Subject: Low robot for carrying shelf racks

Hello,

We run three parts warehouses and repair our own machines. Pickers lose much of the day walking, so we want a low mobile robot that drives under a shelf rack, lifts it and carries it to them. We need 300 a year.

A laden rack puts up to 200 kg on the robot. The load's centre may be 0.7 m above the floor and 60 mm off the middle. The racks have flat undersides 300 mm above the floor and legs 700 mm apart inside. Their feet must come at least 15 mm off the floor, in under 5 seconds.

The robot should travel at 1 m/s or more, turn on the spot within a 1 m circle, climb 5% ramps and cross floor joints that stand up 5 mm. Floors are dry concrete with cardboard dust. People use the same aisles, so ISO 3691-4 applies.

It must run 7 hours on a charge and charge itself at our docks. These press on two flat contacts, 60 x 23 mm, on the robot's centre line at one end, centred 51 and 84 mm above the floor, and give 20 A at 48 V.

Our repair bench lifts 120 kg, so the empty robot may not weigh more. One person must be able to change the battery on the spot, and two people must be able to push a dead robot out of an aisle with its rack on. Fitters should reach the electronics without taking the robot apart. Later we may want a roller or towing top on the same base.

We know you as a sheet-metal and machine-building shop with a small team of fitters, and that you don't buy large steel mould tools at this volume. Please plan for that.

Regards,
Head of maintenance

---

**What has to fit under the rack**

The rack leaves 300 mm of height, and its feet must rise 15 mm. I set the lowered height at 283 mm and the stroke at 40 mm. The pads then stand at 323 mm, so the rack rises 23 mm and the robot has 17 mm of air when it drives in.

The 1 m turning circle decides the drive. One steered wheel with a fixed axle near the other end would turn the robot about a point some 285 mm off its middle. The far end would then swing at 400 + 285 = 685 mm, a circle of more than 1.3 m. Two driven wheels on the middle axle turn a body of 520 x 800 mm, with 70 mm corners, within 880 mm.

The two gear motors lie on one line, tail to tail, with 8 mm between them. The wheels' middles are 440 mm apart.

**Keeping grip, laden and empty**

Two drive wheels and four castors on a rigid frame would lose grip at the first floor joint. Springs on the drive wheels are the usual answer. To press 500 N on each wheel with a rack on, they would push 1,000 N in all, and the empty robot weighs only 981 N. It would stand up off its castors.

I use a rocker on each side instead, with the drive wheel at its front and the rear castor at its tail. Its pivot is 150 mm behind the axle, and the castors are 285 mm ahead of and behind it. The drive wheels take (285 - 150) / (285 + 150) = 31% of body and load. A full rack adds 0.31 x 1,962 / 2 = 304 N to each, for about 500 N laden and 195 N empty. The wheel can ride 15 mm above or 8 mm below the line between the castors, and rubber pads end the swing.

The price is a short base of 435 mm from front castors to pivots. At 1.5 m/s² in the bad direction, with the load 0.7 m high and 60 mm to the rear, about 203 N m tips the body. The load and 84 kg of body, without the rockers, hold it with 84 x 9.81 x 0.150 + 200 x 9.81 x 0.090 = 300 N m, so the front castors stay down.

**Driving torque**

Starting up a 5% ramp with 300 kg takes 147 N for the slope, 59 N for rolling and 150 N to accelerate at 0.5 m/s². That is 356 N, or 13.4 N m at each 150 mm wheel. A 400 W servo motor of 1.27 N m through a 20:1 planetary gearbox gives about 23 N m rated and 46 N m peak. At 150 rpm the robot does 1.18 m/s.

The wheel sits straight on the gearbox's 20 mm shaft. At worst 750 N presses on the tyre, 20 mm out from the shaft's shoulder, and 450 N of grip pushes sideways at the floor, 75 mm below. That is 15 + 34 = 49 N m, or about 62 MPa. The wheel is a C45 hub with a polyurethane tread.

**Lifting 200 kg in very little height**

A scissor lift with 400 mm arms and 60 mm between its pins when closed starts at 8.6 degrees. It would need 2,134 / tan 8.6° = 14 kN to start. Four screws need less force, but their end positions would depend on control.

I choose two camshafts, 356 mm apart, with four cranks of 20 mm throw. Half a turn gives the 40 mm. Both ends of the stroke are dead centres, where the load makes no torque. Rack and lifting parts weigh 2,134 N, so the most torque is 2,134 x 0.020 = 43 N m at mid-stroke, against 75 N m from the worm reducer. At 60 degrees a second the stroke takes 3 s. The worm is self-locking and its motor has a brake.

An 08B chain turns the rear shaft. With the load 60 mm to the rear, that shaft needs 28 N m, which on a 32.6 mm radius is about 860 N of pull. Each rear roller then carries 700 N, 41.5 mm outside the bearing, and bends the 20 mm shaft with 29 N m. At the sprocket the chain adds 40 N m at right angles, so the keyway there sees 49 N m, or about 77 MPa. The rollers run in slotted yokes that can't hold the deck fore and aft, so four 16 mm posts in ball bushes do that. The yokes' tracks are induction hardened.

All this is one cassette on six M6 screws, with two plugs at its motor and one for its switches. Another top takes its place and uses the switches' socket.

**Frame and covers**

The frame is laser-cut, bent and welded S355: a 4 mm floor, two 3 mm spine walls and 4 mm corner brackets. The camshafts stand near the front castors and the rockers' pivots, which carry the frame, so even with its load 60 mm forward the rack bends the frame with only about 102 N m at the front shaft. At the edge of the spine walls' opening for the drive motors it is 59 N m. That lets me cut the opening almost to the walls' top flange.

Covers are vacuum-formed ABS, about 3 mm thick, with routed openings. Forming asks for draft and round corners, and needs no large steel mould. Each screw clamps a steel sleeve, because ABS creeps under a screw head. The deck is 8 mm milled aluminium with eight die-cut rubber pads.

**Seeing people**

Two 270 degree safety scanners stand at opposite corners and look through a slot round the body at 186 mm. The slot's floor rises 13 mm over each drive wheel, because the tyre comes up to 160 mm and the floor's underside is at 157 mm elsewhere. Each scanner is levelled on three hollow screws.

A safety controller reads scanners, stop buttons and wheel encoders, and cuts the drivers' torque directly. A pressure-sensitive edge guards the closing gap under the deck.

**Power, cables and repair**

The 48 V, 24 Ah lithium iron phosphate pack weighs 11.5 kg and slides out at the rear: two door screws, then two thumb screws. The drivers, contactors and fuses stand behind the side panels. The computer, safety controller and control board sit in a drawer at the front that comes out 240 mm with every plug in. Its leads are tied to a bar on the drawer, so no pull reaches a plug. Drive motor cables have free loops for the rockers' swing. A fan blows filtered air in.

A spring-return key switch opens the wheel brakes from a small standby battery, so a dead robot can be pushed. A wheel comes off after the side panel, the skirt and one M8 screw.

Assembly starts with the welded frame, the front castors and the fixed electrics. Then come rockers, slot liner, ceiling plate and upper covers, followed by the tested cassette, drawer, battery, lower covers, lid and deck.

**Check against the request**

- Rack fit: met. The robot is 283 mm high and about 554 mm wide over the stop buttons, which stand 18 mm proud, between legs 700 mm apart.
- Feet off the floor: met, 23 mm in 3 s.
- 200 kg: met by the lift's torque, 43 of 75 N m, and by the camshafts: C45 of at least 580 MPa endures about 0.45 x 580 / 2 = 130 MPa at a keyway, against 77 MPa. The gearboxes' shafts and bearings must be rated for the wheel's load, which is still to be confirmed; a full-load test follows.
- Speed: met, 1.18 m/s. Turning circle: met, 880 mm.
- 5% ramp: met on torque. At its foot the drive wheels must drop 285 x 0.05 / 2 = 7 mm of their 8 mm, so grip there is to be tested. 5 mm joints: within the rockers' travel, climbing at speed to be tested. From a standstill they are missed with the load 60 mm forward: about 1,230 N on the front castors needs 0.58 x 1,230 = 710 N of push, and as it acts on the pivots 55 mm up, it leaves only about 730 of the 870 N on the drive wheels, which would need a friction of about 1. Larger castors, or a run-up by the control, must be worked out before release.
- Running time: 1,035 Wh usable at an estimated 140 W is 7.4 h, too close to call met on an estimate. The average power is to be tested, and above 1,035 / 7 = 148 W the pack must grow.
- Dock: met for the contacts, which are copper and at the given heights. Charging is missed at a steady 48 V, because 15 cells of 3.2 V need about 15 x 3.5 = 52.5 V, and the robot's blocking diode takes a little more: do the docks rise above that? If so, whether they fill the pack is to be tested. If not, a step-up charger, which takes room and gives off heat, must go in before release, and its place and cooling have to be worked out. A battery too flat to start must be changed instead.
- Mass: about 100 kg against 120 kg, to be weighed.
- Battery change and access to the drawer's electronics: met by the layout. Changing a driver from the side: to be tested.
- A later top: met for its mounting and for 24 V at 2 A; a powered roller top may need more.
- Pushing by two people: one of them holds the key, and a ramp with a full rack takes about 210 N besides the gearboxes' drag; to be tested.
- Dust and ISO 3691-4: to be tested and assessed, with the rack's legs in place, because they hide part of the scanners' view.

Two weak spots are mine. Forward braking takes load off the drive wheels: with the worst rack about 730 N is left on them while 450 N brakes, so the floor must give a friction of about 0.6. On dusty concrete the robot will stop longer. If the friction there is only 0.3, the wheels brake with 219 N. Down a 5% ramp the slope pushes with 147 N and rolling holds back 59 N, so 131 N is left to stop 300 kg, which takes about 1.6 m from 1.18 m/s. With 0.35 m for 0.3 s of reaction that is 1.95 m, and I make the scanner field 2.2 m for that reason. The robot then stops for people further off, which costs time in the aisles. Before release, stops with that rack must be measured on dusty concrete and down a 5% ramp. If they don't fit, the field must grow further, or the speed fall toward 1 m/s. Also, about 84 x 150 / 200 = 63 kg set down on the rearmost pad alone lifts the front castors, so racks must be picked up centred. The computer finds the rack's legs with both scanners, and blocks the lift until the robot stands within 10 mm of the middle between them. With the load 60 mm to the rear, 203 N m tips the body and 300 N m holds it. A 5% ramp adds 203 x 0.49 / 1.5 = 66 N m, raising the rack 23 mm adds 9 N m, and each millimetre off the middle takes 2 N m from the hold. At 10 mm that makes 278 N m against 280 N m, which is too little margin on an estimated body. Its mass and centre must be measured before release, and the robot must reverse down ramps more slowly, with gentler braking. How closely the scanners place the legs is to be tested, and whether the computer alone may guard this belongs to the ISO 3691-4 assessment. The model doesn't have the step-up charger yet.

design.py (build123d, millimetres) builds the pieces and their assembly, and ends with product, the parts list, where each made piece names the folder of its shop programs. Its other words: bodies: what moves as one, the first standing still; joins: how the copies of a body hold; joints: a tree, each at 0 in the pose drawn; stops: copies that meet at the end of a range; loops: pins that close a linkage; couples: gears, screws, belts and cables; rolls: how it runs on the floor; cables: drawn only; order: each copy with the way it comes from, and how far; show: about six seconds of the product at work; along: threaded on before the wire is fixed; carries: the load of its use; yearly: how many are made in a year; spec: the ratings, loads, sizes and flows of such a product; drives: what moves each axis; tools: tool points with their payload. Part 1 of 4:

FILE: design.py
import math
from collections import defaultdict
from contextlib import contextmanager
from functools import cache

from build123d import *

# The front, with window and charging contacts, is at -y; right is +x, as seen from the front.
# Covers and plates are drawn in place, on the +x side or at the +y end.

# ---- outside
WIDTH, LENGTH = 520, 800
CORNER_R, END_R = 70, 1500  # the ends are bowed
CORNER_X = WIDTH / 2 - CORNER_R
END_CENTRE = LENGTH / 2 - END_R
CORNER_Y = END_CENTRE + math.sqrt((END_R - CORNER_R) ** 2 - CORNER_X ** 2)
WALL, SEAM = 3, 0.6  # formed covers, and the gap between two of them
GLUE, SEALANT = 0.2, 0.1  # bond line, and the film under the rims of lamp and reset button, on the free side of a formed wall
SKIRT_Z, SKIRT_TOP, SKIRT_R, SKIRT_LIP = 25, 68, 8, 9
SKIRT_SCREW_Y, SKIRT_SCREW_Z = 290, 51
SWELL_L, SWELL_H, SWELL_Z, SWELL_RISE = 380, 22, 46, 3  # the side skirt swells out beside the drive wheel
PANEL_Z, PANEL_TOP, SHOULDER_R, PANEL_LIP = 58, 164, 10, 9
ARCH_H, ARCH_TOP, ARCH_FOOT = 13, 150, 172  # the rise over each drive wheel, and its half lengths
TAB_Z, TAB_TOP, TAB_FOOT, TAB_R = 28, 48, 37, 6  # the front door's tab for the contacts
CONTACT_W, CONTACT_H, CONTACT_R, CONTACT_ZS = 60, 23, 3, (51, 84)
EYE_Z, EYE_X, EYE_Y, EYE_PITCH, EYE_L, EYE_H = 79, 147, 236, 23, 14, 8  # sensor windows, two beside each panel screw
LINER_Z, LINER_INSET = 157, 8
CORE_W, CORE_L, CORE_R, CORE_TOP, CORE_DRAFT = 384, 570, 50, 194, 3
SCANNER_X, SCANNER_Y, SCANNER_D, SCANNER_Z = 195, 316, 78, 125
SCANNER_WAY, CAP_SCREWS = SCANNER_D + 3, [(SCANNER_X - 48, -360), (SCANNER_X + 48, -328)]  # a scanner slides out of the liner endwise
BAND_Z, BAND_TOP, BAND_R, BAND_SEAM_X, BAND_END_DEPTH = 200, 266, 5, 188, 42
BAND_SEAM_Y = 133  # the corners without a scanner are covers of their own
BAND_DRAFT = 1.5  # the band leans in toward its foot to leave the forming tool
SCOOP_HALF, SCOOP_TOP, SCOOP_DEPTH = 114, 223, 6
WINDOW_W, WINDOW_H, WINDOW_Z, WINDOW_R = 112, 54, 233, 3
STOP_Y, STOP_Z, CUP_D, CUP_DEPTH, STOP_HOLE, STOP_TRAVEL = 227, 234, 55, 14, 22.3, 4  # IEC 60947 panel hole
LAMP_Y, LAMP_Z, LAMP_D, RESET_Z, RESET_D = 110, 246, 5, 249, 8
BUTTON_X, BUTTON_Z, BUTTON_HOLE = 24, 238, 22.5  # on/off button and the brakes' key switch, in the rear band
KEY_NOTCH_W, KEY_NOTCH_REACH = 3.2, 13  # the IEC 60947 notch that keeps the key switch from turning
EDGE_W, EDGE_H = 9, 7  # the safety edge in the dark gap between band and deck
LIMITER_D, LIMITER_HOLE, LIMITER_FLANGE, LIMITER_T = 6, 6.5, 9.5, 1  # a steel sleeve in each screw hole of the covers
LIMITERS = {"Cover sleeve": WALL, "Panel sleeve": 2 * WALL + 0.3}  # a formed door may be 0.3 thicker than its size
DECK_Z, DECK_T, DECK_EDGE_R = 270, 8, 2
PAD_W, PAD_R, PAD_T, PAD_SINK = 75, 18, 6, 1
PAD_X, PAD_Y, PAD_END_Y, PAD_MID_X = 198, 325, 351, 124
DECK_SCREW_X, DECK_SCREW_Y = 183, 213

# ---- frame
PLATE, SHEET, LIGHT = 4, 3, 2  # steel plate, steel sheet, aluminium sheet
EDGE_BREAK = 0.5  # on the cut edges that a hand meets from below, in the scanner slot and under the deck
FLOOR_Z, FLOOR_X, WING_X, WING_Y = 29, 111, 246, 197
WHEEL_GAP, WHEEL_GAP_X = 76, 184  # the floor is open under wheel and rocker
FLOOR_TOP = FLOOR_Z + PLATE
SPINE_X, SPINE_Y, SPINE_FLANGE, SPINE_WINDOW, SPINE_WINDOW_TOP = 105, 375, 30, (-62, 48), 135
SPINE_OUT = SPINE_X + SHEET
BULKHEAD_Y, BULKHEAD_TOP = 76, 130
GUARD_Y, GUARD_X, GUARD_TOP, GUARD_NOTCH = -82, 252, 167, (160, 104)
LATCH_X, LATCH_Z, LATCH_H = 124, 139, 20  # thumb screws of battery and tray
FAN_Y, FAN_S, FAN_T, FAN_PITCH, FAN_BORE, FILTER_T = 133, 60, 25, 50, 57, 6
FAN_Z = {"left": 116, "right": 72}  # air comes in over the computer, and leaves level with the drivers' fins
GROMMET_D, SPINE_GROMMETS = 30, [(-215, 127), (-257, 127), (-299, 127)]
TIE_HOLE, TIE_X, TIE_Y, TIE_ZS, HARNESS_TIE_YS, HARNESS_TIE_XS = 5, 26, -72.5, (111.5, 123.5), (-330, -180, -92, 130), (-80, -50, 80)
CASTOR_X, CASTOR_Y, CASTOR_H, CASTOR_D, CASTOR_TRAIL, CASTOR_HOLES = 179, 285, 100, 75, 25, (27, 36)
CASTOR_ROOM = 142  # a castor sweeps a circle of 131
BRACKET_TOP, BRACKET_Y, FLANGE_INSET = CASTOR_H + PLATE, 196, 2 * WALL
REAR_Z = 116  # the rear brackets stand higher, over the rockers
REAR_TOP = REAR_Z + PLATE
CLIP_X, CLIP_YS, CLIP_END, CLIP_REACH, CLIP_T, CLIP_D = 243, (272, 322), (200, 353), 9.5, 1.2, 3  # the range sensors' lead is clipped under each corner bracket
SIDE_FOOT, SIDE_SCREWS = 34, [(228, EYE_Y - 22), (228, EYE_Y + 22)]
POST_X, POST_Y, POST_D, POST_SPIGOT = 172, 254, 14, 8
CEILING_Z, CEILING_INSET, CEILING_OPENING, CABLE_WAY = BAND_Z - PLATE, 12, (378, 496), (150, 566)
CEILING_TIES = [(x, y) for x in (105, 140) for y in (268, 286)]
DUCT_X, DUCT_W, DUCT_L = 218, 16, 500
STANDOFF_H, LID_INSET = 55, 4.5
LID_Z = BAND_Z + WALL + LIMITER_T + STANDOFF_H
LID_TOP, EDGE_LEAD = LID_Z + SHEET, (LID_INSET + EDGE_W / 2 - WIDTH / 2, -290)
LINER_SCREW, CASSETTE_SCREW_X, CASSETTE_SCREW_YS = (90, 335), 90, (-205, 0, 205)
RAIL_X, RAIL_Y, RAIL_W, RAIL_L, RAIL_T, RAIL_PITCH = 85, 230, 25, 280, 4, 240
BAY_Z = FLOOR_TOP + RAIL_T

# ---- drive modules
WHEEL_D, WHEEL_W, WHEEL_X, TREAD_T = 150, 40, 200, 8
HUB_L, HUB_BOSS, HUB_DISH, HUB_WEB, END_PLATE_D, END_PLATE_T = 32, 46, 122, 8, 32, 8
AXLE_Z = WHEEL_D / 2
SHAFT_D, KEY_W, KEY_DEPTH, KEY_TOP = 20, 6, 3.5, 12.8  # DIN 6885 key 6 x 6
SERVO, SERVO_PILOT, SERVO_CIRCLE = 60, 50, 70  # 60 mm servo flange
GEARBOX_L, GEARBOX_RATIO, WHEEL_MOTOR_L, LIFT_MOTOR_L, BRAKE_L, ENCODER_L = 70, 20, 66, 48, 28, 20
# On each side a rocker carries the drive wheel and the rear castor, and the frame rests on its pivot and on the front castor.
# The drive wheels so take (285 - 150) / (285 + 150) = 31% of body and load, and the body stands on a base 435 long.
# With the load's centre within 80 of the deck's middle and 0.8 m of the floor, or centred and within 1.3 m, no castor lifts at 1.5 m/s2.
PIVOT_Y, PIVOT_Z, PIVOT_D, PIVOT_COLLAR, PIVOT_COLLAR_T, PIVOT_PLAY = 150, 55, 20, 32, 6, 0.3
ROCK_DOWN, ROCK_UP = -4, 2  # the drive wheel rides 15 above and 8 below the line between the castors
GEARBOX_X, CARRIER_T, CARRIER_NOSE, CARRIER_END = 188, 8, 37, 232
CASTOR_PAD_W, CASTOR_PAD_Y0, CASTOR_PAD_Y1 = 78, 200, 332
BUSH_D, BUSH_L, BUSH_FLANGE, BUSH_FLANGE_T = 26, 20, 32, 3
HOUSING_L, HOUSING_W, HOUSING_Z0, HOUSING_Z1, HOUSING_THREAD, DOWEL_D, DOWEL_L, DOWEL_DEPTH = 54, 46, 35, 81, 12, 6, 16, 8
DOWEL_HOLE = DOWEL_D + 0.02
HOUSING_X1 = GEARBOX_X - PIVOT_COLLAR_T - BUSH_FLANGE_T
HOUSING_X = HOUSING_X1 - HOUSING_L / 2
PIVOT_L = PIVOT_COLLAR_T + HOUSING_L + 2 * BUSH_FLANGE_T + PIVOT_PLAY
REAR_BRACKET_Y = PIVOT_Y + HOUSING_W / 2 + 4 * PLATE  # its leg stands against the saddle's
HANGER_Y, HANGER_D, HANGER_L, HANGER_SLOT = 224, 8, 25, (11, 18)  # a shoulder screw on the rocker's tail passes the rear bracket
BUMP_D, BUMP_T, BUMP_BORE, WASHER_T = 30, 5, HANGER_D - 0.3, 1.5  # a rubber pad on it, under and over the bracket, ends the swing

# ---- lift cassette
CHAIN_PITCH, CHAIN_LINKS, CHAIN_ROLLER, CHAIN_H, TEETH, CHAIN_X = 12.7, 72, 8.51, 11.8, 16, -71  # ISO 606 08B-1
SPROCKET_R = CHAIN_PITCH / 2 / math.sin(math.pi / TEETH)
CAM_Y, CAM_Z, THROW, LIFT_RATIO = (CHAIN_LINKS - TEETH) * CHAIN_PITCH / 4, 214, 20, 300
BASE_X, BASE_Y, BASE_WALL_TOP, EAR_X, EAR_Y, EAR_Z = 116, 245, 232, 176, 112, 240
BASE_TOP = LINER_Z + PLATE
BEARING_BOLTS, BEARING_FLANGE, SHAFT_SLOT = 90, 12, 36  # the FL204 housing of ISO 3228
BEARING_HOLE, BEARING_WASHER, TAKE_UP = 12, 2, 2.5  # its holes as sold; the rear pair of housings slides so far each way to set the chain
CRANK_X, CRANK_T, CRANK_R, ROLLER_D, ROLLER_W = 150, 15, 20, 30, 15
PIN_D, PIN_L, PIN_HEAD, PIN_HEAD_T, PIN_LEAD, PIN_SEAT = 10, 29.5, 22, 3, 0.6, 9.97
SEAT_D, SEAT_L, SEAT_KEY_L, SEAT_KEY_W, SEAT_KEY_H, SEAT_KEY_DEPTH, SEAT_KEY_TOP = 25, 92, 40, 8, 7, 4, 15.8  # the reducer's hollow shaft, DIN 6885 key 8 x 7
SHAFT_HALF = CRANK_X + CRANK_T
KEYWAYS = [(CHAIN_X + 11, 20), (CRANK_X + 7.5, 14), (-CRANK_X - 7.5, 14)]  # middle and length
YOKE_X, YOKE_T, YOKE_PLAY, YOKE_RIM, YOKE_NECK, YOKE_SCREW = SHAFT_HALF + 1, 15, 0.3, 10, 24, 13
GUIDE_X, GUIDE_Y, GUIDE_D, GUIDE_L, GUIDE_BUSH_D, GUIDE_CIRCLE = 148, 80, 16, 99, 28, 38
GUIDE_HOLE, GUIDE_SEAT_D, GUIDE_SEAT_Z = GUIDE_BUSH_D + 0.5, 50, EAR_Z - 0.4  # faced in one setting after bending
LIFT_FRAME_X, LIFT_FRAME_Y, LIFT_FRAME_Z, APRON_Z = 204, 256, DECK_Z - PLATE, 218
WORM_W, WORM_R, WORM_DROP, WORM_NOSE, WORM_CIRCLE, WORM_HUB = 86, 52, 50, 130, 85, 40  # a worm reducer of size 50
ARM_SCREW_X, ARM_SCREW_Y = 68, 30
FLAG_T, FLAG_HUB_R, FLAG_R, SWITCH_R, SWITCH_GAP, SWITCH_BRACKET_X, SWITCH_SCREW = 10, 23, 46, 36, 2.5, 22, (47, 18)
SHOE_L, SHOE_W, SHOE_PITCH = 80, 20, 44
SHOE_H = round(CAM_Z - SPROCKET_R - CHAIN_H / 2 - BASE_TOP - 0.05, 1)

# ---- electrics
FOOT = 3  # the screwed-down plate of each cased unit
DRIVER_X, DRIVER_YS, DRIVER_HOLE = 192, (-105, -137, -169), 48
CONTACTOR_XS, CONTACTOR_Y, CONTACTOR_HOLE = (-148, -188, -228), -120, 24
FUSES_AT, FUSES_HOLE = (-183, -169), 56
CONVERTER_SPOTS, CONVERTER_HOLE, RESISTOR_AT, RESISTOR_HOLE, DIODE_AT, DIODE_HOLE = [(182, 290), (182, 219)], 49, (180, 217), 31, (160, 346), 24
GYRO_AT, GYRO_HOLE = (0, -54), 21
RADIO_AT, RADIO_HOLE, SPEAKER_AT, SPEAKER_HOLE, STANDBY_AT, STANDBY_HOLE = (-125, 320), 49, (-20, 320), 32, (100, 320), 43
OUTLET_AT, OUTLET_HOLE, OUTLET_DEPTH, OUTLET_AXIS_Z, MODULE_PLUG_L = (-130, -338), 36, 32, 14, 24
CAMERA_Y, CAMERA_PITCH, CAMERA_FOOT = -357, 45, (25, -336)
TRAY_X, TRAY_END, TRAY_RIM, TRAY_LIP_SCREW = 100, -82, 16, (76, 50)
TRAY_TOP = BAY_Z + LIGHT
TRAY_TRAVEL, HEEL_L, HEEL_H = 240, 20, 8  # a heel on each rim runs under a guide's lip, up to a stop screw
HEEL_TOP = TRAY_TOP + TRAY_RIM + HEEL_H
TRAY_STOP = (TRAY_END - HEEL_L - TRAY_TRAVEL - 2, HEEL_TOP - HEEL_H / 2)
RUNNER_Y, RUNNER_L, RUNNER_T, RUNNER_LIP, RUNNER_LEG, RUNNER_PITCH, RUNNER_PLAY = -266, 200, 10, 11, 16, 176, 0.4
RUNNER_Z, RUNNER_WEB = HEEL_TOP + RUNNER_PLAY, SPINE_X - TRAY_X - RUNNER_PLAY
BAR_Y, BAR_W, BAR_LEG, BUNDLE_D, BUNDLE_XS, BUNDLE_HOLE = -123, 20, 12, 12.5, (-50, -30, -10, 10, 30, 50), 5  # every lead of the drawer is tied to a bar over the computer
BAR_Z = TRAY_TOP + FOOT + STANDOFF_H
BAR_TOP = BAR_Z + SHEET
COMPUTER_Y, COMPUTER_HOLES, SAFETY_Y, SAFETY_HOLE = -131, (65, 36), -313, 62
BOARD_Y, BOARD_W, BOARD_L, BOARD_T, BOARD_Z = -235, 180, 100, 1.6, BAY_Z + 10
BOARD_HOLES = [(x, y) for x in (-80, 0, 80) for y in (-45, 45)]
BOARD_PLUGS = {name: (x, y) for y, row in (
    (35, {"left fan": -72, "battery": -57, "computer": -41, "standby": -24, "release": -4, "left driver": 19, "right driver": 42, "lift driver": 65}),
    (-35, {"supply": -68, "left eyes": -51, "left lamp": -36, "outlet": -15, "safety": 12, "right lamp": 33, "right eyes": 50, "right fan": 67})) for name, x in row.items()}
BLOCK_W, BLOCK_H, BLOCK_T, BLOCK_SCREW_X, CONTACT_SCREW_X = 96, 60, 10, 40, 22
BLOCK_Y, BLOCK_Z = -SPINE_Y - LIGHT, sum(CONTACT_ZS) / 2
CONTACT_T = LENGTH / 2 + BLOCK_Y - BLOCK_T
BATTERY_X, BATTERY_Y, BATTERY_H, PLUG_Z, PLUG_NOSE, PLUG_HOLE = 102, 82, 110, 70, (40, 18), 29
PACK_PIN_X, PACK_PIN_D, PACK_PIN_L, PLUG_FLOAT = 80, 12, 32, 1.5
SCANNER_EAR_R, SCANNER_TURN = 47, 45
# Each scanner stands on three hollow screws, and is levelled by them with the covers off: two set its pitch and one its roll, 1.5 degrees each way.
LEVEL_R, LEVEL_ANGLES, LEVEL_D, LEVEL_PITCH, LEVEL_L, LEVEL_HEAD, LEVEL_FLATS, LEVEL_SPACER = 50, (90, -90, -30), 8, 0.75, 16, 4, 10, 15
MOUNT_Z, MOUNT_D, MOUNT_LOBE, LEVEL_WASHER = SCANNER_Z - SHEET, 72, 17, 0.8
EYE_SCREW = 11.5

# ---- standard sizes
CLEAR = {3: 3.4, 4: 4.5, 5: 5.5, 6: 6.6, 8: 9, 10: 11}  # ISO 273 clearance holes
PITCH = {3: 0.5, 4: 0.7, 5: 0.8, 6: 1, 8: 1.25, 10: 1.5}
CLINCH = {4: (5.4, 7.9, 2), 5: (6.4, 8.7, 2), 6: (8.7, 11, 4)}  # shank, body, height
LOW = (Align.CENTER, Align.CENTER, Align.MIN)
UP, DOWN, RIGHT, LEFT, BACK, FRONT = (0, 0, 1), (0, 0, -1), (1, 0, 0), (-1, 0, 0), (0, 1, 0), (0, -1, 0)


def four(x, y):
    return [(x, y), (-x, y), (-x, -y), (x, -y)]


def two(half, centre=(0, 0)):
    return [(centre[0] - half, centre[1]), (centre[0] + half, centre[1])]


def around(centre, spots):
    return [(centre[0] + x, centre[1] + y) for x, y in spots]


def turned(spots):
    """The spots, and the same half a turn round the robot's middle."""
    return [*spots, *[(-x, -y) for x, y in spots]]


def polar(r, angle):
    return r * math.cos(math.radians(angle)), r * math.sin(math.radians(angle))


def square(circle):
    return four(circle / 2 / math.sqrt(2), circle / 2 / math.sqrt(2))


PAD_SPOTS = [*four(PAD_X, PAD_Y), *turned([(0, PAD_END_Y), (PAD_MID_X, 0)])]
BAND_SIDE_POSTS, BAND_CORNER_POSTS = [[(232, y) for y in ys] for ys in ((-330, -165, 100), (165, 330))]
BAND_END_POSTS = two(130, (0, 372))
BAND_POSTS = turned(BAND_SIDE_POSTS + BAND_CORNER_POSTS + BAND_END_POSTS)
HOUSING_SCREWS, HOUSING_DOWELS = around((HOUSING_X, PIVOT_Y), four(16, 17)), two(20, (HOUSING_X, PIVOT_Y))
DRIVER_SPOTS = [(DRIVER_X, y) for y in DRIVER_YS]
FLOOR_UNIT_SCREWS = [*[p for spot in DRIVER_SPOTS for p in two(DRIVER_HOLE, spot)], *two(FUSES_HOLE, FUSES_AT), *two(GYRO_HOLE, GYRO_AT),
                     *[(x, CONTACTOR_Y + s * CONTACTOR_HOLE) for x in CONTACTOR_XS for s in (1, -1)]]
RAIL_SCREWS = [(x, y + s * RAIL_PITCH / 2) for x, y in four(RAIL_X, RAIL_Y) for s in (1, -1)]
RUNNER_SCREWS = two(RUNNER_PITCH / 2, (RUNNER_Y, RUNNER_Z + RUNNER_LIP / 2))
LEVEL_SPOTS, EAR_SPOTS = [polar(LEVEL_R, angle) for angle in LEVEL_ANGLES], turned([polar(SCANNER_EAR_R, SCANNER_TURN)])
CLIPS = [*[((CLIP_X, y), LEFT) for y in CLIP_YS], (CLIP_END, FRONT)]  # where the lead lies, and the way to the clip's screw
CLIP_SCREWS = [(x + CLIP_REACH * way[0], y + CLIP_REACH * way[1]) for (x, y), way in CLIPS]
CEILING_UNIT_SCREWS = [*two(RADIO_HOLE, RADIO_AT), *two(SPEAKER_HOLE, SPEAKER_AT), *two(STANDBY_HOLE, STANDBY_AT), *two(OUTLET_HOLE, OUTLET_AT)]
COMPUTER_SCREWS, SAFETY_SCREWS = around((0, COMPUTER_Y), four(*COMPUTER_HOLES)), two(SAFETY_HOLE, (0, SAFETY_Y))
TRAY_UNIT_SCREWS = COMPUTER_SCREWS + SAFETY_SCREWS
CASSETTE_SCREWS = turned([(CASSETTE_SCREW_X, y) for y in CASSETTE_SCREW_YS])
ARM_SCREWS = [(ARM_SCREW_X, s * ARM_SCREW_Y - CAM_Y) for s in (1, -1)]
SWITCH_SCREWS = [(SWITCH_SCREW[0], CAM_Y + s * SWITCH_SCREW[1]) for s in (1, -1)]
SHOE_SCREWS = [(CHAIN_X, s * SHOE_PITCH / 2) for s in (1, -1)]
GUIDE_SCREWS = [p for spot in four(GUIDE_X, GUIDE_Y) for p in around(spot, square(GUIDE_CIRCLE))]
YOKE_SCREWS = [(x, y + s * YOKE_SCREW) for x, y in four(YOKE_X + YOKE_T / 2, CAM_Y) for s in (1, -1)]


# ---------------------------------------------------------------- features
def at(point, way=UP, ref=None):
    """A place with its z along way and its x along ref."""
    return Plane(origin=point, x_dir=ref, z_dir=way).location


def block(x0, x1, y0, y1, z0, z1, mode=Mode.ADD):
    with Locations((x0, y0, z0)):
        Box(x1 - x0, y1 - y0, z1 - z0, align=(Align.MIN,) * 3, mode=mode)


def rods(d, spots, z0, z1, plane=Plane.XY, mode=Mode.ADD):
    with Locations(*[plane.location * Pos(u, v, z0) for u, v in spots]):
        Cylinder(d / 2, z1 - z0, align=LOW, mode=mode)


def holes(d, spots, z0, z1, plane=Plane.XY):
    rods(d, spots, z0, z1, plane, Mode.SUBTRACT)


def rod(d, z0, z1, plane=Plane.XY):
    rods(d, [(0, 0)], z0, z1, plane)


def bore(d, z0, z1, plane=Plane.XY):
    holes(d, [(0, 0)], z0, z1, plane)


def slab(w, l, r, z0, z1, spots=((0, 0),), plane=Plane.XY, mode=Mode.ADD):
    with BuildSketch(plane.offset(z0)) as face:
        with Locations(*spots):
            RectangleRounded(w, l, r)
    extrude(face.sketch, z1 - z0, dir=plane.z_dir, mode=mode)


def spun(*corners, mode=Mode.ADD):
    """Revolves the section through the corners (radius, z) about z."""
    with BuildSketch(Plane.XZ) as section:
        Polygon(*corners, align=None)
    revolve(section.sketch, Axis.Z, mode=mode)


def hexagon(flats, z0, z1, mode=Mode.ADD):
    with BuildSketch(Plane.XY.offset(z0)) as face:
        RegularPolygon(flats / 2, 6, major_radius=False)
    extrude(face.sketch, z1 - z0, mode=mode)


def countersinks(d, spots, top):
    """For ISO 10642 heads, flush with top."""
    rim, hole = 1.12 * d, CLEAR[d] / 2
    with Locations(*[(x, y, top + hole - rim) for x, y in spots]):
        Cone(hole, rim, rim - hole, align=LOW, mode=Mode.SUBTRACT)


def lead_ins(d, spots, z, size, way=1, plane=Plane.XY):
    """Chamfers the mouths at z of holes that open toward way."""
    with Locations(*[plane.location * at((u, v, z - way * size), (0, 0, way)) for u, v in spots]):
        Cone(d / 2, d / 2 + size, size, align=LOW, mode=Mode.SUBTRACT)


def break_edges(*faces):
    """Chamfers the outline of each face."""
    chamfer([edge for face in faces for edge in face.outer_wire().edges()], EDGE_BREAK)


def flange(a, b, out, way, t, leg, corner=0):
    """A square bend of inside radius t. It starts at the line a-b on the sheet's inner face, runs out, and stands leg high toward way."""
    a, b, out, way = Vector(a), Vector(b), Vector(out), Vector(way)
    along = out.cross(way)
    start = a if (b - a).dot(along) > 0 else b
    with BuildSketch(Plane(start + way * t, out, along)) as bend:
        Circle(2 * t)
        Circle(t, mode=Mode.SUBTRACT)
        Rectangle(2 * t, 2 * t, align=(Align.MIN, Align.MAX), mode=Mode.INTERSECT)
    extrude(bend.sketch, (b - a).length, dir=along)
    if leg > t:
        with BuildSketch(Plane(start + (way + out) * t, way, out)) as face:
            Rectangle(leg - t, (b - a).length, align=(Align.MIN, Align.MIN))
            if corner:
                fillet(face.vertices().group_by(Axis.X)[-1], corner)
        extrude(face.sketch, t, dir=out)


END_ON = Plane((0, 0, 0), RIGHT, FRONT)  # seen from the front: x, z, and depth toward -y


# ---------------------------------------------------------------- covers
@cache
def plan(inset=0):
    """The body's outline from above: straight sides, round corners and bowed ends."""
    r, side = CORNER_R - inset, WIDTH / 2 - inset
    reach = (END_R - inset) / (END_R - CORNER_R)
    x, y = CORNER_X * reach, END_CENTRE + (CORNER_Y - END_CENTRE) * reach
    with BuildSketch() as outline:
        with BuildLine():
            for s in (1, -1):
                Line((s * side, -s * CORNER_Y), (s * side, s * CORNER_Y))
                RadiusArc((s * side, s * CORNER_Y), (s * x, s * y), -r)
                ThreePointArc((s * x, s * y), (0, s * (LENGTH / 2 - inset)), (-s * x, s * y))
                RadiusArc((-s * x, s * y), (-s * side, s * CORNER_Y), -r)
        make_face()
    return outline.sketch


def upright(inset, z0, z1, mode=Mode.ADD):
    extrude(plan(inset).moved(Pos(0, 0, z0)), z1 - z0, dir=UP, mode=mode)


def end_face(x, inset=0):
    """The plane that touches the rear end at x, level with the sensor windows; its z points outward."""
    turn = math.asin(x / END_R)
    out = Vector(math.sin(turn), math.cos(turn))
    return Plane(Vector(0, END_CENTRE, EYE_Z) + out * (END_R - inset), (-out.Y, out.X), out)


def side_face(y, inset=0):
    return Plane((WIDTH / 2 - inset, y, EYE_Z), BACK, RIGHT)


def band_face(out, along, z):
    """The plane of the band's leaning wall, on the side (out = RIGHT) or at the rear end (BACK)."""
    lean, out = math.radians(BAND_DRAFT), Vector(out)
    reach, across = (WIDTH if out.X else LENGTH) / 2 - (BAND_TOP - z) * math.tan(lean), Vector(-out.Y, out.X)
    return Plane(out * reach + across * along + Vector(0, 0, z), across, out * math.cos(lean) + Vector(DOWN) * math.sin(lean))


def arch(sunk, half_width):
    """The hump over the drive wheels, sunk below the top of the lower shell."""
    shift, z = sunk * math.tan(math.atan2(ARCH_H, ARCH_FOOT - ARCH_TOP) / 2), PANEL_TOP - sunk
    with BuildSketch(Plane.YZ) as hump:
        Polygon((shift - ARCH_FOOT, z), (ARCH_FOOT - shift, z), (ARCH_TOP - shift, z + ARCH_H), (shift - ARCH_TOP, z + ARCH_H), align=None)
    extrude(hump.sketch, half_width, both=True)


@cache
def lower_body(wall):
    with BuildPart() as body:
        upright(wall, 0, PANEL_TOP - wall)
        arch(wall, WIDTH / 2 - wall)
        rim = body.edges().filter_by(lambda e: e.bounding_box().min.Z > PANEL_TOP - wall - 1)
        fillet(rim.filter_by(lambda e: abs(e.center().X) > 1 or abs(e.center().Y) > CORNER_Y), SHOULDER_R - wall)
    return body.part


@cache
def lower_shell():
    with BuildPart() as shell:
        add(lower_body(0))
        add(lower_body(WALL), mode=Mode.SUBTRACT)
        upright(PANEL_LIP, PANEL_Z, BAND_Z, Mode.SUBTRACT)
    return shell.part


@cache
def eyes(half):
    """Two oval windows and the screw hole between them, near each end of a panel."""
    with BuildSketch() as openings:
        with Locations(*two(half, (0, EYE_Z))):
            Circle(LIMITER_HOLE / 2)
            with Locations(*two(EYE_PITCH)):
                SlotOverall(EYE_L, EYE_H)
    return openings.sketch


@cache
def door_outline(front):
    """What is kept of a door, seen from its end."""
    with BuildSketch() as kept:
        tab = [(-TAB_TOP, PANEL_Z), (-TAB_FOOT, TAB_Z), (TAB_FOOT, TAB_Z), (TAB_TOP, PANEL_Z)] if front else []
        Polygon((-WIDTH, PANEL_Z), *tab, (WIDTH, PANEL_Z), (WIDTH, BAND_Z), (-WIDTH, BAND_Z), align=None)
        if front:
            fillet(kept.vertices().filter_by(lambda v: abs(v.X) < WIDTH / 2), TAB_R)
            with Locations(*[(0, z) for z in CONTACT_ZS]):
                RectangleRounded(CONTACT_W + 1, CONTACT_H + 1, CONTACT_R + 0.5, mode=Mode.SUBTRACT)
        add(eyes(EYE_X), mode=Mode.SUBTRACT)
    return kept.sketch


def door(front):
    with BuildPart() as part:
        add(lower_shell())
        extrude(END_ON.offset(-CORNER_Y - SEAM / 2) * door_outline(front), LENGTH, dir=BACK, mode=Mode.INTERSECT)
    return part.part


def make_front_door():
    return door(True)


def make_rear_door():
    return door(False)


def make_side_panel():
    with BuildPart() as panel:
        add(lower_shell())
        block(0, WIDTH, SEAM / 2 - CORNER_Y, CORNER_Y - SEAM / 2, PANEL_Z, BAND_Z, Mode.INTERSECT)
        extrude(Plane.YZ * eyes(EYE_Y), WIDTH, dir=RIGHT, mode=Mode.SUBTRACT)
    return panel.part


def make_panel_boss():
    with BuildPart() as boss:
        rod(14, 0, WALL)
        bore(LIMITER_HOLE, 0, WALL)
    return boss.part


@cache
def skirt_body(wall):
    with BuildPart() as body:
        upright(WALL + wall, SKIRT_Z + wall, SKIRT_TOP + 30)
        fillet(body.faces().sort_by(Axis.Z)[0].edges(), SKIRT_R - wall)
    return body.part


@cache
def side_skirt_body(wall):
    spread = 1 - (wall - GLUE) * math.tan(math.pi / 8)
    with BuildPart() as body:
        add(skirt_body(wall))
        with BuildSketch(Plane.YZ.offset(WIDTH / 2 - WALL - wall - 1)):
            with Locations((0, SWELL_Z)):
                Rectangle(SWELL_L + 2 * spread, SWELL_H + 2 * spread)
        extrude(amount=SWELL_RISE + 1, taper=45)
    return body.part


def skirt(y0, y1, x0=-WIDTH, body=skirt_body):
    add(body(GLUE))
    add(body(WALL), mode=Mode.SUBTRACT)
    upright(SKIRT_LIP, 0, SKIRT_TOP, Mode.SUBTRACT)
    block(x0, WIDTH, y0, y1, 0, SKIRT_TOP, Mode.INTERSECT)


NOTCH_W, NOTCH_Z = CONTACT_W + 6, CONTACT_ZS[0] - CONTACT_H / 2 - 1.5  # the front skirt passes under the contacts


def make_front_skirt():
    with BuildPart() as part:
        skirt(CORNER_Y + SEAM / 2, LENGTH)
        block(-NOTCH_W / 2, NOTCH_W / 2, CORNER_Y, LENGTH, NOTCH_Z, SKIRT_TOP, Mode.SUBTRACT)
    return part.part


def make_rear_skirt():
    with BuildPart() as part:
        skirt(CORNER_Y + SEAM / 2, LENGTH)
    return part.part


def make_side_skirt():
    with BuildPart() as part:
        skirt(SEAM / 2 - CORNER_Y, CORNER_Y - SEAM / 2, 0, side_skirt_body)
        holes(LIMITER_HOLE, two(SKIRT_SCREW_Y, (0, SKIRT_SCREW_Z)), 0, WIDTH, Plane.YZ)
    return part.part


@cache
def liner_body(wall):
    top, foot = LINER_Z + WALL - wall, LINER_Z - 10
    spread = (LINER_Z + WALL - foot) * math.tan(math.radians(CORE_DRAFT)) - wall
    with BuildPart() as body:
        block(-WIDTH / 2 - 20, WIDTH / 2 + 20, -LENGTH / 2 - 20, LENGTH / 2 + 20, foot, top)
        arch(PANEL_TOP - top, WIDTH / 2 + 20)
        with BuildSketch(Plane.XY.offset(foot)):
            RectangleRounded(CORE_W + 2 * spread, CORE_L + 2 * spread, CORE_R + spread)
        extrude(amount=CORE_TOP + 4 - foot, taper=CORE_DRAFT)
    return body.part


@cache
def liner_outline():
    with BuildSketch() as outline:
        add(plan(LINER_INSET))
        with Locations(*turned([(SCANNER_X, -SCANNER_Y - 50)])):
            SlotCenterToCenter(100, SCANNER_WAY, rotation=90, mode=Mode.SUBTRACT)
        with Locations(*turned([(SCANNER_X + 50, -390)])):
            Rectangle(100, 100, mode=Mode.SUBTRACT)
    return outline.sketch


def make_scanner_cap():  # closes the scanner's way from below
    with BuildPart() as cap:
        upright(LINER_INSET, LINER_Z - PLATE, LINER_Z)
        block(SCANNER_X - 57, WIDTH, -LENGTH, -SCANNER_Y - 4, 0, LINER_Z, Mode.INTERSECT)
        holes(SCANNER_WAY, [(SCANNER_X, -SCANNER_Y)], 0, LINER_Z)
        holes(4, CAP_SCREWS, 0, LINER_Z)
    return cap.part


def make_slot_liner():
    with BuildPart() as liner:
        add(liner_body(0))
        add(liner_body(WALL), mode=Mode.SUBTRACT)
        extrude(liner_outline().moved(Pos(0, 0, LINER_Z)), CORE_TOP - LINER_Z, dir=UP, mode=Mode.INTERSECT)
        holes(LIMITER_HOLE, four(*LINER_SCREW) + turned(CAP_SCREWS), LINER_Z, CORE_TOP)
    return liner.part


@cache
def band_body(wall):
    over, fall = 30, 50  # run past the top and the foot of the band
    bevel = wall * math.tan(math.pi / 8)
    half, top = SCOOP_HALF + bevel * math.tan(math.pi / 8), bevel + 1
    with BuildPart() as body:
        rim = plan(wall - over * math.tan(math.radians(BAND_DRAFT))).face().moved(Pos(0, 0, BAND_TOP + over))
        extrude(-rim if rim.normal_at().Z > 0 else rim, BAND_TOP + over - BAND_Z - wall, taper=BAND_DRAFT)
        with BuildSketch(band_face(RIGHT, 0, SCOOP_TOP).offset(1 - wall)):
            Polygon((-half - fall, top - fall), (half + fall, top - fall), (half, top), (-half, top), align=None)
        extrude(amount=-SCOOP_DEPTH - 1, taper=45, mode=Mode.SUBTRACT)
        fillet(body.faces().sort_by(Axis.Z)[0].edges(), BAND_R - wall)
    return body.part


def band(x0, x1, y0, y1, posts):
    add(band_body(0))
    add(band_body(WALL), mode=Mode.SUBTRACT)
    block(x0, x1, y0, y1, BAND_Z, BAND_TOP, Mode.INTERSECT)
    holes(LIMITER_HOLE, posts, BAND_Z, BAND_Z + WALL)


BAND_OPENINGS = [(CUP_D, -STOP_Y, STOP_Z), (LAMP_D + 0.2, -LAMP_Y, LAMP_Z), (RESET_D + 0.3, 0, RESET_Z)]


def make_band_side():
    with BuildPart() as part:
        band(BAND_SEAM_X + SEAM / 2, WIDTH, -LENGTH, BAND_SEAM_Y - SEAM / 2, BAND_SIDE_POSTS)
        for d, y, z in BAND_OPENINGS:
            holes(d, [(y, z)], WIDTH / 2 - 2 * WALL, WIDTH, Plane.YZ)
    return part.part


def make_band_corner():
    with BuildPart() as part:
        band(BAND_SEAM_X + SEAM / 2, WIDTH, BAND_SEAM_Y + SEAM / 2, LENGTH, BAND_CORNER_POSTS)
    return part.part


def band_end():
    band(SEAM / 2 - BAND_SEAM_X, BAND_SEAM_X - SEAM / 2, LENGTH / 2 - BAND_END_DEPTH, LENGTH, BAND_END_POSTS)


def make_band_front():
    with BuildPart() as part:
        band_end()
        slab(WINDOW_W, WINDOW_H, WINDOW_R, -LENGTH, 10 - LENGTH / 2, [(0, WINDOW_Z)], END_ON, Mode.SUBTRACT)
    return part.part


def make_band_rear():
    with BuildPart() as part:
        band_end()
        holes(BUTTON_HOLE, two(BUTTON_X, (0, BUTTON_Z)), -LENGTH, 10 - LENGTH / 2, END_ON)
        slab(KEY_NOTCH_W, KEY_NOTCH_REACH, 1.5, -LENGTH, 10 - LENGTH / 2, [(BUTTON_X, BUTTON_Z + KEY_NOTCH_REACH / 2)], END_ON, Mode.SUBTRACT)
    return part.part


PANE_W, PANE_RIM, PANE_STEP, PANE_PLAY = 124, 1.7, 3.3, 0.15  # its rim is bonded behind the wall


def make_window():
    with BuildPart() as pane:
        slab(PANE_W, WINDOW_H + 1, WINDOW_R, -PANE_RIM, 0)
        slab(WINDOW_W - 2 * PANE_PLAY, WINDOW_H - 2 * PANE_PLAY, WINDOW_R, 0, PANE_STEP)
    return pane.part


CUP_LIP, CUP_MOUTH, CUP_FLOOR, CUP_PLAY = 59, 52, 46, 0.3


def make_button_cup():
    outer, floor = (CUP_D - CUP_PLAY) / 2, 1 - CUP_DEPTH
    with BuildPart() as cup:
        spun((STOP_HOLE / 2, floor), (STOP_HOLE / 2, floor - WALL), (outer - 1, floor - WALL), (outer, floor - WALL + 1), (outer, GLUE),
             (CUP_LIP / 2, GLUE), (CUP_LIP / 2, 1), (CUP_MOUTH / 2, 1), (CUP_FLOOR / 2, floor))
    return cup.part


def make_deck():
    top = DECK_Z + DECK_T
    with BuildPart() as deck:
        upright(0, DECK_Z, top)
        fillet(deck.faces().sort_by(Axis.Z)[-1].edges(), DECK_EDGE_R)
        break_edges(deck.faces().sort_by(Axis.Z)[0])
        slab(PAD_W + 0.4, PAD_W + 0.4, PAD_R + 0.2, top - PAD_SINK, top, PAD_SPOTS, mode=Mode.SUBTRACT)
        holes(CLEAR[8], four(DECK_SCREW_X, DECK_SCREW_Y), DECK_Z, top)
        countersinks(8, four(DECK_SCREW_X, DECK_SCREW_Y), top)
    return deck.part


def make_pad():
    with BuildPart() as pad:
        slab(PAD_W, PAD_W, PAD_R, 0, PAD_T)
    return pad.part


# ---------------------------------------------------------------- welded frame and the plates on it
def make_floor_plate():
    side = [(FLOOR_X, -SPINE_Y), (FLOOR_X, -WING_Y), (WING_X, -WING_Y), (WING_X, -WHEEL_GAP), (WHEEL_GAP_X, -WHEEL_GAP), (WHEEL_GAP_X, WING_Y),
            (FLOOR_X, WING_Y), (FLOOR_X, SPINE_Y)]
    with BuildPart() as floor:
        with BuildSketch(Plane.XY.offset(FLOOR_Z)) as outline:
            Polygon(*side, *[(-x, y) for x, y in side[::-1]], align=None)
            fillet(outline.vertices().filter_by(lambda v: abs(v.X) > FLOOR_X + 1 or abs(v.Y) > WING_Y + 1), 3)
            fillet(outline.vertices().filter_by(lambda v: abs(abs(v.X) - FLOOR_X) + abs(abs(v.Y) - WING_Y) < 1), 40)
        extrude(amount=PLATE)
        holes(CASTOR_ROOM, four(CASTOR_X, CASTOR_Y), FLOOR_Z, FLOOR_TOP)
        break_edges(*floor.faces().filter_by(Plane.XY))
        holes(4, FLOOR_UNIT_SCREWS, FLOOR_Z, FLOOR_TOP)
        holes(3, RAIL_SCREWS, FLOOR_Z, FLOOR_TOP)
    return floor.part


def spine_wall(fan_z):
    top, end, side = LINER_Z - 2 * SHEET, SPINE_Y - 2 * SHEET, Plane.YZ.offset(SPINE_X)
    low, high = LATCH_Z - LATCH_H / 2, LATCH_Z + LATCH_H / 2
    with BuildPart() as wall:
        with BuildSketch(side):
            with Locations((0, FLOOR_TOP)):
                Rectangle(2 * end, top - FLOOR_TOP, align=(Align.CENTER, Align.MIN))
            with Locations((sum(SPINE_WINDOW) / 2, FLOOR_TOP)):  # for the gear motor
                RectangleRounded(SPINE_WINDOW[1] - SPINE_WINDOW[0], 2 * (SPINE_WINDOW_TOP - FLOOR_TOP), 10, mode=Mode.SUBTRACT)
        extrude(amount=SHEET)
        flange((SPINE_X, -end, top), (SPINE_X, end, top), UP, LEFT, SHEET, SPINE_FLANGE, 4)
        for s in (1, -1):
            flange((SPINE_OUT, s * end, low), (SPINE_OUT, s * end, high), (0, s, 0), RIGHT, SHEET, LATCH_X + 10 - SPINE_OUT, 4)
            holes(CLINCH[5][0], [(LATCH_X, LATCH_Z)], -s * (SPINE_Y - SHEET / 2) - SHEET, -s * (SPINE_Y - SHEET / 2) + SHEET, END_ON)
        holes(FAN_BORE, [(-FAN_Y, fan_z)], 0, SHEET, side)
        holes(CLEAR[3], around((-FAN_Y, fan_z), four(FAN_PITCH / 2, FAN_PITCH / 2)), 0, SHEET, side)
        holes(GROMMET_D, SPINE_GROMMETS, 0, SHEET, side)
        holes(CLEAR[4], RUNNER_SCREWS, 0, SHEET, side)
        holes(4, [TRAY_STOP], 0, SHEET, side)
        holes(TIE_HOLE, [(y, z) for y in (TIE_Y, *HARNESS_TIE_YS) for z in TIE_ZS], 0, SHEET, side)
        holes(CLINCH[6][0], [(CASSETTE_SCREW_X, y) for y in CASSETTE_SCREW_YS], top, LINER_Z)
        holes(CLINCH[4][0], [(LINER_SCREW[0], s * LINER_SCREW[1]) for s in (1, -1)], top, LINER_Z)
        holes(8, [spot for spot in RAIL_SCREWS if spot[0] > 0], top, LINER_Z)  # a driver reaches the rails' screws
    return wall.part


def make_spine_wall():
    return spine_wall(FAN_Z["right"])


def make_left_spine_wall():
    return mirror(spine_wall(FAN_Z["left"]), Plane.YZ)


def make_bulkhead():
    face = END_ON.offset(-BULKHEAD_Y - SHEET)
    with BuildPart() as wall:
        block(-SPINE_X, SPINE_X, BULKHEAD_Y, BULKHEAD_Y + SHEET, FLOOR_TOP, BULKHEAD_TOP)
        chamfer(wall.edges().filter_by(Axis.Y).group_by(Axis.Z)[0], 6)  # clears the spine's bead
        slab(PLUG_NOSE[0] + 2 * PLUG_FLOAT + 1, PLUG_NOSE[1] + 2 * PLUG_FLOAT + 1, 3, 0, SHEET, [(0, PLUG_Z)], face, Mode.SUBTRACT)
        holes(CLEAR[4], two(PLUG_HOLE, (0, PLUG_Z)), 0, SHEET, face)
        holes(CLEAR[6], two(PACK_PIN_X, (0, PLUG_Z)), 0, SHEET, face)
        holes(TIE_HOLE, [(-x, z) for x in (TIE_X, *HARNESS_TIE_XS) for z in TIE_ZS], 0, SHEET, face)
    return wall.part


def make_wheel_guard():
    """Shuts the power parts off from the tyre, from the floor to the liner; the cables pass its inner corner."""
    notch_x, notch_z = GUARD_NOTCH
    with BuildPart() as guard:
        with BuildSketch(END_ON) as outline:
            Polygon((SPINE_OUT + 6, FLOOR_TOP), (GUARD_X, FLOOR_TOP), (GUARD_X, GUARD_TOP), (WHEEL_X - 10, GUARD_TOP), (notch_x, GUARD_TOP - 15), (notch_x, notch_z),
                    (SPINE_OUT, notch_z), (SPINE_OUT, FLOOR_TOP + 6), align=None)
            fillet(outline.vertices().filter_by(lambda v: v.X > notch_x - 1 and v.Y > notch_z - 1), 4)
        extrude(amount=SHEET / 2, both=True)
    return guard.part


def make_pivot_saddle():
    """The pivot housing is screwed up under it, so that the wheels' load presses the two together."""
    x1, top = HOUSING_X1 + 1, HOUSING_Z1 + PLATE
    with BuildPart() as saddle:
        block(SPINE_OUT, x1, PIVOT_Y - HOUSING_W / 2, PIVOT_Y + HOUSING_W / 2, HOUSING_Z1, top)
        for s in (1, -1):
            y = PIVOT_Y + s * HOUSING_W / 2
            flange((SPINE_OUT, y, HOUSING_Z1), (x1, y, HOUSING_Z1), (0, s, 0), DOWN, PLATE, HOUSING_Z1 - FLOOR_TOP)
        chamfer(saddle.edges().filter_by(Axis.Y).group_by(Axis.Z)[0].group_by(Axis.X)[0], 6)  # clears the spine's bead
        holes(CLEAR[6], HOUSING_SCREWS, HOUSING_Z1, top)
        holes(DOWEL_HOLE, HOUSING_DOWELS, HOUSING_Z1, top)
    return saddle.part


LEVEL_HOLES = [(SCANNER_X + u, SCANNER_Y - v) for u, v in LEVEL_SPOTS]
SIDE_FLANGE, END_FLANGE = side_face(EYE_Y, FLANGE_INSET), end_face(EYE_X, FLANGE_INSET)
BRACKET_EDGE = SIDE_FLANGE.origin.X - 2 * PLATE


def eye_openings(face, screws_at=(EYE_SCREW,)):
    """In a flange: a panel's screw, and a range sensor's windows and screw."""
    bore(4, -PLATE, 0, face)
    holes(CLEAR[3], [(u, 0) for u in screws_at], -PLATE, 0, face)
    with BuildSketch(face) as windows:
        with Locations(*two(EYE_PITCH)):
            SlotOverall(EYE_L - 1, EYE_H - 0.4)
    extrude(windows.sketch, -PLATE, dir=face.z_dir, mode=Mode.SUBTRACT)


def shelf(z, y, leg_x):
    """A corner's plate from y on, with its underside at z. One leg stands on the floor plate, as far out as leg_x, and the other carries the door."""
    outer, inner = [END_FLANGE.from_local_coords((u, z - EYE_Z, -2 * PLATE)) for u in (-36, 36)]
    with BuildSketch(Plane.XY.offset(z)) as outline:
        Polygon((SPINE_OUT, y), (BRACKET_EDGE, y), (BRACKET_EDGE, 345), (218, 372), (outer.X, outer.Y), (inner.X, inner.Y), (SPINE_OUT, SPINE_Y - 2 * SHEET), align=None)
    extrude(outline.sketch, PLATE, dir=UP)
    flange((SPINE_OUT, y, z), (leg_x, y, z), FRONT, DOWN, PLATE, z - FLOOR_TOP)
    flange(outer, inner, END_FLANGE.z_dir, DOWN, PLATE, z - SKIRT_TOP - 1, 4)
    eye_openings(END_FLANGE)
    holes(POST_SPIGOT + 0.4, [(POST_X, POST_Y)], z, z + PLATE)
    holes(4, CLIP_SCREWS, z, z + PLATE)


def castor_bracket(tapped):
    with BuildPart() as bracket:
        shelf(CASTOR_H, BRACKET_Y, BRACKET_EDGE - 14)
        flange((BRACKET_EDGE, BRACKET_Y + 3, CASTOR_H), (BRACKET_EDGE, SKIRT_SCREW_Y + 12, CASTOR_H), RIGHT, DOWN, PLATE, CASTOR_H - SKIRT_SCREW_Z + 8, 5)
        eye_openings(SIDE_FLANGE)
        holes(4, [(SKIRT_SCREW_Y - EYE_Y, SKIRT_SCREW_Z - EYE_Z)], -PLATE, 0, SIDE_FLANGE)
        holes(8, around((CASTOR_X, CASTOR_Y), four(*CASTOR_HOLES)), CASTOR_H, BRACKET_TOP)  # for pressed-in studs
        holes(4, tapped, CASTOR_H, BRACKET_TOP)
    return bracket.part


def make_converter_bracket():
    return castor_bracket([*[p for spot in CONVERTER_SPOTS for p in two(CONVERTER_HOLE, spot)], *two(DIODE_HOLE, DIODE_AT)])


def make_scanner_bracket():
    return mirror(castor_bracket(LEVEL_HOLES + two(RESISTOR_HOLE, RESISTOR_AT)), Plane.YZ)


def rear_bracket(tapped):
    with BuildPart() as bracket:
        shelf(REAR_Z, REAR_BRACKET_Y, HOUSING_X1)
        slab(*HANGER_SLOT, 5, REAR_Z, REAR_TOP, [(CASTOR_X, HANGER_Y + 1)], mode=Mode.SUBTRACT)
        holes(5, SIDE_SCREWS, REAR_Z, REAR_TOP)
        if tapped:
            holes(4, tapped, REAR_Z, REAR_TOP)
    return bracket.part


def make_rear_bracket():
    return rear_bracket([])


def make_rear_scanner_bracket():
    return mirror(rear_bracket(LEVEL_HOLES), Plane.YZ)

def make_side_bracket():
    """Carries the rear end of side panel and skirt. It is screwed on once the rocker is in, and fits either side."""
    reach, low, top = SKIRT_SCREW_Y - EYE_Y, SKIRT_SCREW_Z - EYE_Z, REAR_Z - EYE_Z
    side = [(reach + 9, low - 8), (reach + 9, low + 8), (SIDE_FOOT, 8), (SIDE_FOOT, top)]
    x, z = BRACKET_EDGE + PLATE, REAR_Z
    with BuildPart() as bracket:
        with BuildSketch(SIDE_FLANGE) as outline:
            Polygon(*side, *[(-u, v) for u, v in side[::-1]], align=None)
            fillet(outline.vertices().filter_by(lambda v: v.Y < top - 1), 5)
        extrude(amount=-PLATE)
        flange((x, EYE_Y - SIDE_FOOT, z), (x, EYE_Y + SIDE_FOOT, z), UP, LEFT, PLATE, x - SIDE_SCREWS[0][0] + 9, 5)
        eye_openings(SIDE_FLANGE, (EYE_SCREW, -EYE_SCREW))
        holes(4, two(reach, (0, low)), -PLATE, 0, SIDE_FLANGE)
        holes(CLEAR[5], SIDE_SCREWS, REAR_TOP, REAR_TOP + PLATE)
    return bracket.part


POST_L, REAR_POST_L, POST_THREAD = CEILING_Z - BRACKET_TOP, CEILING_Z - REAR_TOP, 12


def tapped_end(d, z, way, depth):
    """A blind thread from z, with its drilled tail; way points out of the hole."""
    core = (d - PITCH[d]) / 2
    spun((0, z), (d / 2, z), (d / 2, z - way * depth), (core, z - way * depth), (core, z - way * (depth + 3 * PITCH[d])),
         (0, z - way * (depth + 3 * PITCH[d] + core * math.tan(math.radians(20)))), mode=Mode.SUBTRACT)


def corner_post(length):
    with BuildPart() as post:
        rod(POST_D, 0, length)
        rod(POST_SPIGOT, -3, 0)
        chamfer([post.edges().filter_by(GeomType.CIRCLE).sort_by(Axis.Z)[k] for k in (0, -1)], 0.5)
        tapped_end(6, length, 1, POST_THREAD)
    return post.part


def make_corner_post():
    return corner_post(POST_L)


def make_rear_post():
    return corner_post(REAR_POST_L)


def make_ceiling_plate():
    with BuildPart() as plate:
        upright(CEILING_INSET, CEILING_Z, BAND_Z)
        break_edges(*plate.faces().filter_by(Plane.XY))
        slab(*CEILING_OPENING, 25, CEILING_Z, BAND_Z, mode=Mode.SUBTRACT)  # the cassette passes
        slab(*CABLE_WAY, 12, CEILING_Z, BAND_Z, mode=Mode.SUBTRACT)
        holes(CLEAR[6], four(POST_X, POST_Y), CEILING_Z, BAND_Z)
        holes(TIE_HOLE, [p for spot in CEILING_TIES for p in four(*spot)], CEILING_Z, BAND_Z)
        holes(4, [*BAND_POSTS, *CEILING_UNIT_SCREWS, *two(CAMERA_FOOT[0], (0, CAMERA_FOOT[1]))], CEILING_Z, BAND_Z)
        with Locations((*SPEAKER_AT, BAND_Z)):  # grille
            Hole(3.5)
            with PolarLocations(13, 6):
                Hole(3.5)
    return plate.part


def make_band_lid():
    with BuildPart() as lid:
        upright(LID_INSET, LID_Z, LID_TOP)
        slab(2 * LIFT_FRAME_X + 5, 2 * LIFT_FRAME_Y + 5, 16, LID_Z, LID_TOP, mode=Mode.SUBTRACT)  # no finger passes the apron's open corners
        holes(CLEAR[4], BAND_POSTS, LID_Z, LID_TOP)
        slab(2 * (CUP_DEPTH + 5), 32, 4, LID_Z, LID_TOP, turned([(WIDTH / 2, -STOP_Y)]), mode=Mode.SUBTRACT)  # over the cups
        slab(PANE_W + 6, 17, 2, LID_Z, LID_TOP, [(0, -LENGTH / 2)], mode=Mode.SUBTRACT)  # over the window
        slab(14, 10, 4, LID_Z, LID_TOP, [(EDGE_LEAD[0] - 2, EDGE_LEAD[1])], mode=Mode.SUBTRACT)  # for the safety edge's lead
    return lid.part


def make_camera_bracket():
    top = BAND_Z + LIGHT
    with BuildPart() as bracket:
        block(-35, 35, CAMERA_Y + 2 * LIGHT, CAMERA_FOOT[1] + 9, BAND_Z, top)
        fillet(bracket.edges().filter_by(Axis.Z).group_by(Axis.Y)[-1], 4)
        flange((-35, CAMERA_Y + 2 * LIGHT, top), (35, CAMERA_Y + 2 * LIGHT, top), FRONT, UP, LIGHT, WINDOW_Z + 10 - top, 4)
        holes(CLEAR[4], two(CAMERA_FOOT[0], (0, CAMERA_FOOT[1])), BAND_Z, top)
        holes(CLEAR[3], two(CAMERA_PITCH / 2, (0, WINDOW_Z)), -CAMERA_Y - LIGHT, -CAMERA_Y, END_ON)
    return bracket.part


def make_scanner_mount():
    """A plate with a lobe for each levelling screw and each of the scanner's ears."""
    with BuildPart() as mount:
        with BuildSketch() as outline:
            Circle(MOUNT_D / 2)
            for x, y in LEVEL_SPOTS + EAR_SPOTS:
                SlotCenterPoint((x / 2, y / 2), (x, y), MOUNT_LOBE)
            fillet(outline.vertices().filter_by(lambda v: Vector(v).length < MOUNT_D / 2 + 1), 3)
        extrude(amount=SHEET)
        holes(LEVEL_D, LEVEL_SPOTS, 0, SHEET)
        holes(5, EAR_SPOTS, 0, SHEET)
    return mount.part


LEVEL_THREAD, LEVEL_RELIEF = LEVEL_L - LEVEL_HEAD, (7, 1.3)


def make_levelling_screw():
    """It stands on the bracket at z = 0, and the bolt through it locks the setting."""
    r, neck, groove = LEVEL_D / 2, LEVEL_RELIEF[0] / 2, LEVEL_THREAD - LEVEL_RELIEF[1]
    with BuildPart() as screw:
        spun((0, 0), (r - 0.5, 0), (r, 0.5), (r, groove), (neck, groove), (neck, LEVEL_THREAD), (0, LEVEL_THREAD))
        hexagon(LEVEL_FLATS, LEVEL_THREAD, LEVEL_L)
        bore(CLEAR[4], 0, LEVEL_L)
    return screw.part


def make_bay_rail():
    spots = [(0, s * RAIL_PITCH / 2) for s in (1, -1)]
    with BuildPart() as rail:
        slab(RAIL_W, RAIL_L, 5, 0, RAIL_T)
        holes(CLEAR[3], spots, 0, RAIL_T)
        countersinks(3, spots, RAIL_T)
    return rail.part


def make_electronics_tray():
    edge, front, (lip_x, lip_z) = TRAY_X - 2 * LIGHT, 2 * LIGHT - SPINE_Y, TRAY_LIP_SCREW
    with BuildPart() as tray:
        block(-edge, edge, front, TRAY_END, BAY_Z, TRAY_TOP)
        for s in (1, -1):
            flange((s * edge, front + 12, TRAY_TOP), (s * edge, TRAY_END, TRAY_TOP), (s, 0, 0), UP, LIGHT, TRAY_RIM, 4)
            slab(HEEL_L, 2 * HEEL_H, 3, 0, LIGHT, [(TRAY_END - HEEL_L / 2, HEEL_TOP - HEEL_H)], Plane.YZ.offset(s * (TRAY_X - LIGHT / 2) - LIGHT / 2))
            flange((s * (2 * lip_x - edge), front, TRAY_TOP), (s * edge, front, TRAY_TOP), FRONT, UP, LIGHT, lip_z + 8 - TRAY_TOP, 4)
        holes(CLINCH[4][0], two(lip_x, (0, lip_z)), -LIGHT, 0, END_ON.offset(SPINE_Y))
        holes(CLINCH[4][0], TRAY_UNIT_SCREWS, BAY_Z, TRAY_TOP)
        holes(4.2, around((0, BOARD_Y), BOARD_HOLES), BAY_Z, TRAY_TOP)
    return tray.part


RUNNER_FLARE = (10, 2)
RUNNER_HOLES, RUNNER_STOPS = two(RUNNER_PITCH / 2, (0, RUNNER_LIP / 2)), two(RUNNER_Y - TRAY_STOP[0], (0, TRAY_STOP[1] - RUNNER_Z))


def make_drawer_guide():
    """It lies on the spine wall at z = 0, with its lip's underside at y = 0, and fits either side."""
    end, (run, rise) = RUNNER_L / 2, RUNNER_FLARE
    with BuildPart() as guide:
        slab(RUNNER_L, RUNNER_LIP + RUNNER_LEG, 2, 0, RUNNER_T, [(0, (RUNNER_LIP - RUNNER_LEG) / 2)])
        with BuildSketch(Plane.XY.offset(RUNNER_WEB)):
            Polygon((-end, -RUNNER_LEG), (end, -RUNNER_LEG), (end, rise), (end - run, 0), (run - end, 0), (-end, rise), align=None)
        extrude(amount=RUNNER_T, mode=Mode.SUBTRACT)
        holes(4, RUNNER_HOLES, 0, RUNNER_T)
        holes(CLEAR[4], RUNNER_STOPS, 0, RUNNER_T)
    return guide.part


def make_tie_bar():
    """Each tie goes through two of its holes."""
    x, y = COMPUTER_HOLES
    with BuildPart() as bar:
        with BuildSketch(Plane.XY.offset(BAR_Z)):
            with Locations((0, BAR_Y)):
                Rectangle(2 * x, BAR_W)
            with Locations(*two(x, (0, COMPUTER_Y))):
                SlotCenterToCenter(2 * y, BAR_LEG, rotation=90)
        extrude(amount=SHEET)
        holes(CLEAR[4], COMPUTER_SCREWS, BAR_Z, BAR_TOP)
        holes(TIE_HOLE, [spot for u in BUNDLE_XS for spot in two(BUNDLE_HOLE, (u, BAR_Y))], BAR_Z, BAR_TOP)
    return bar.part
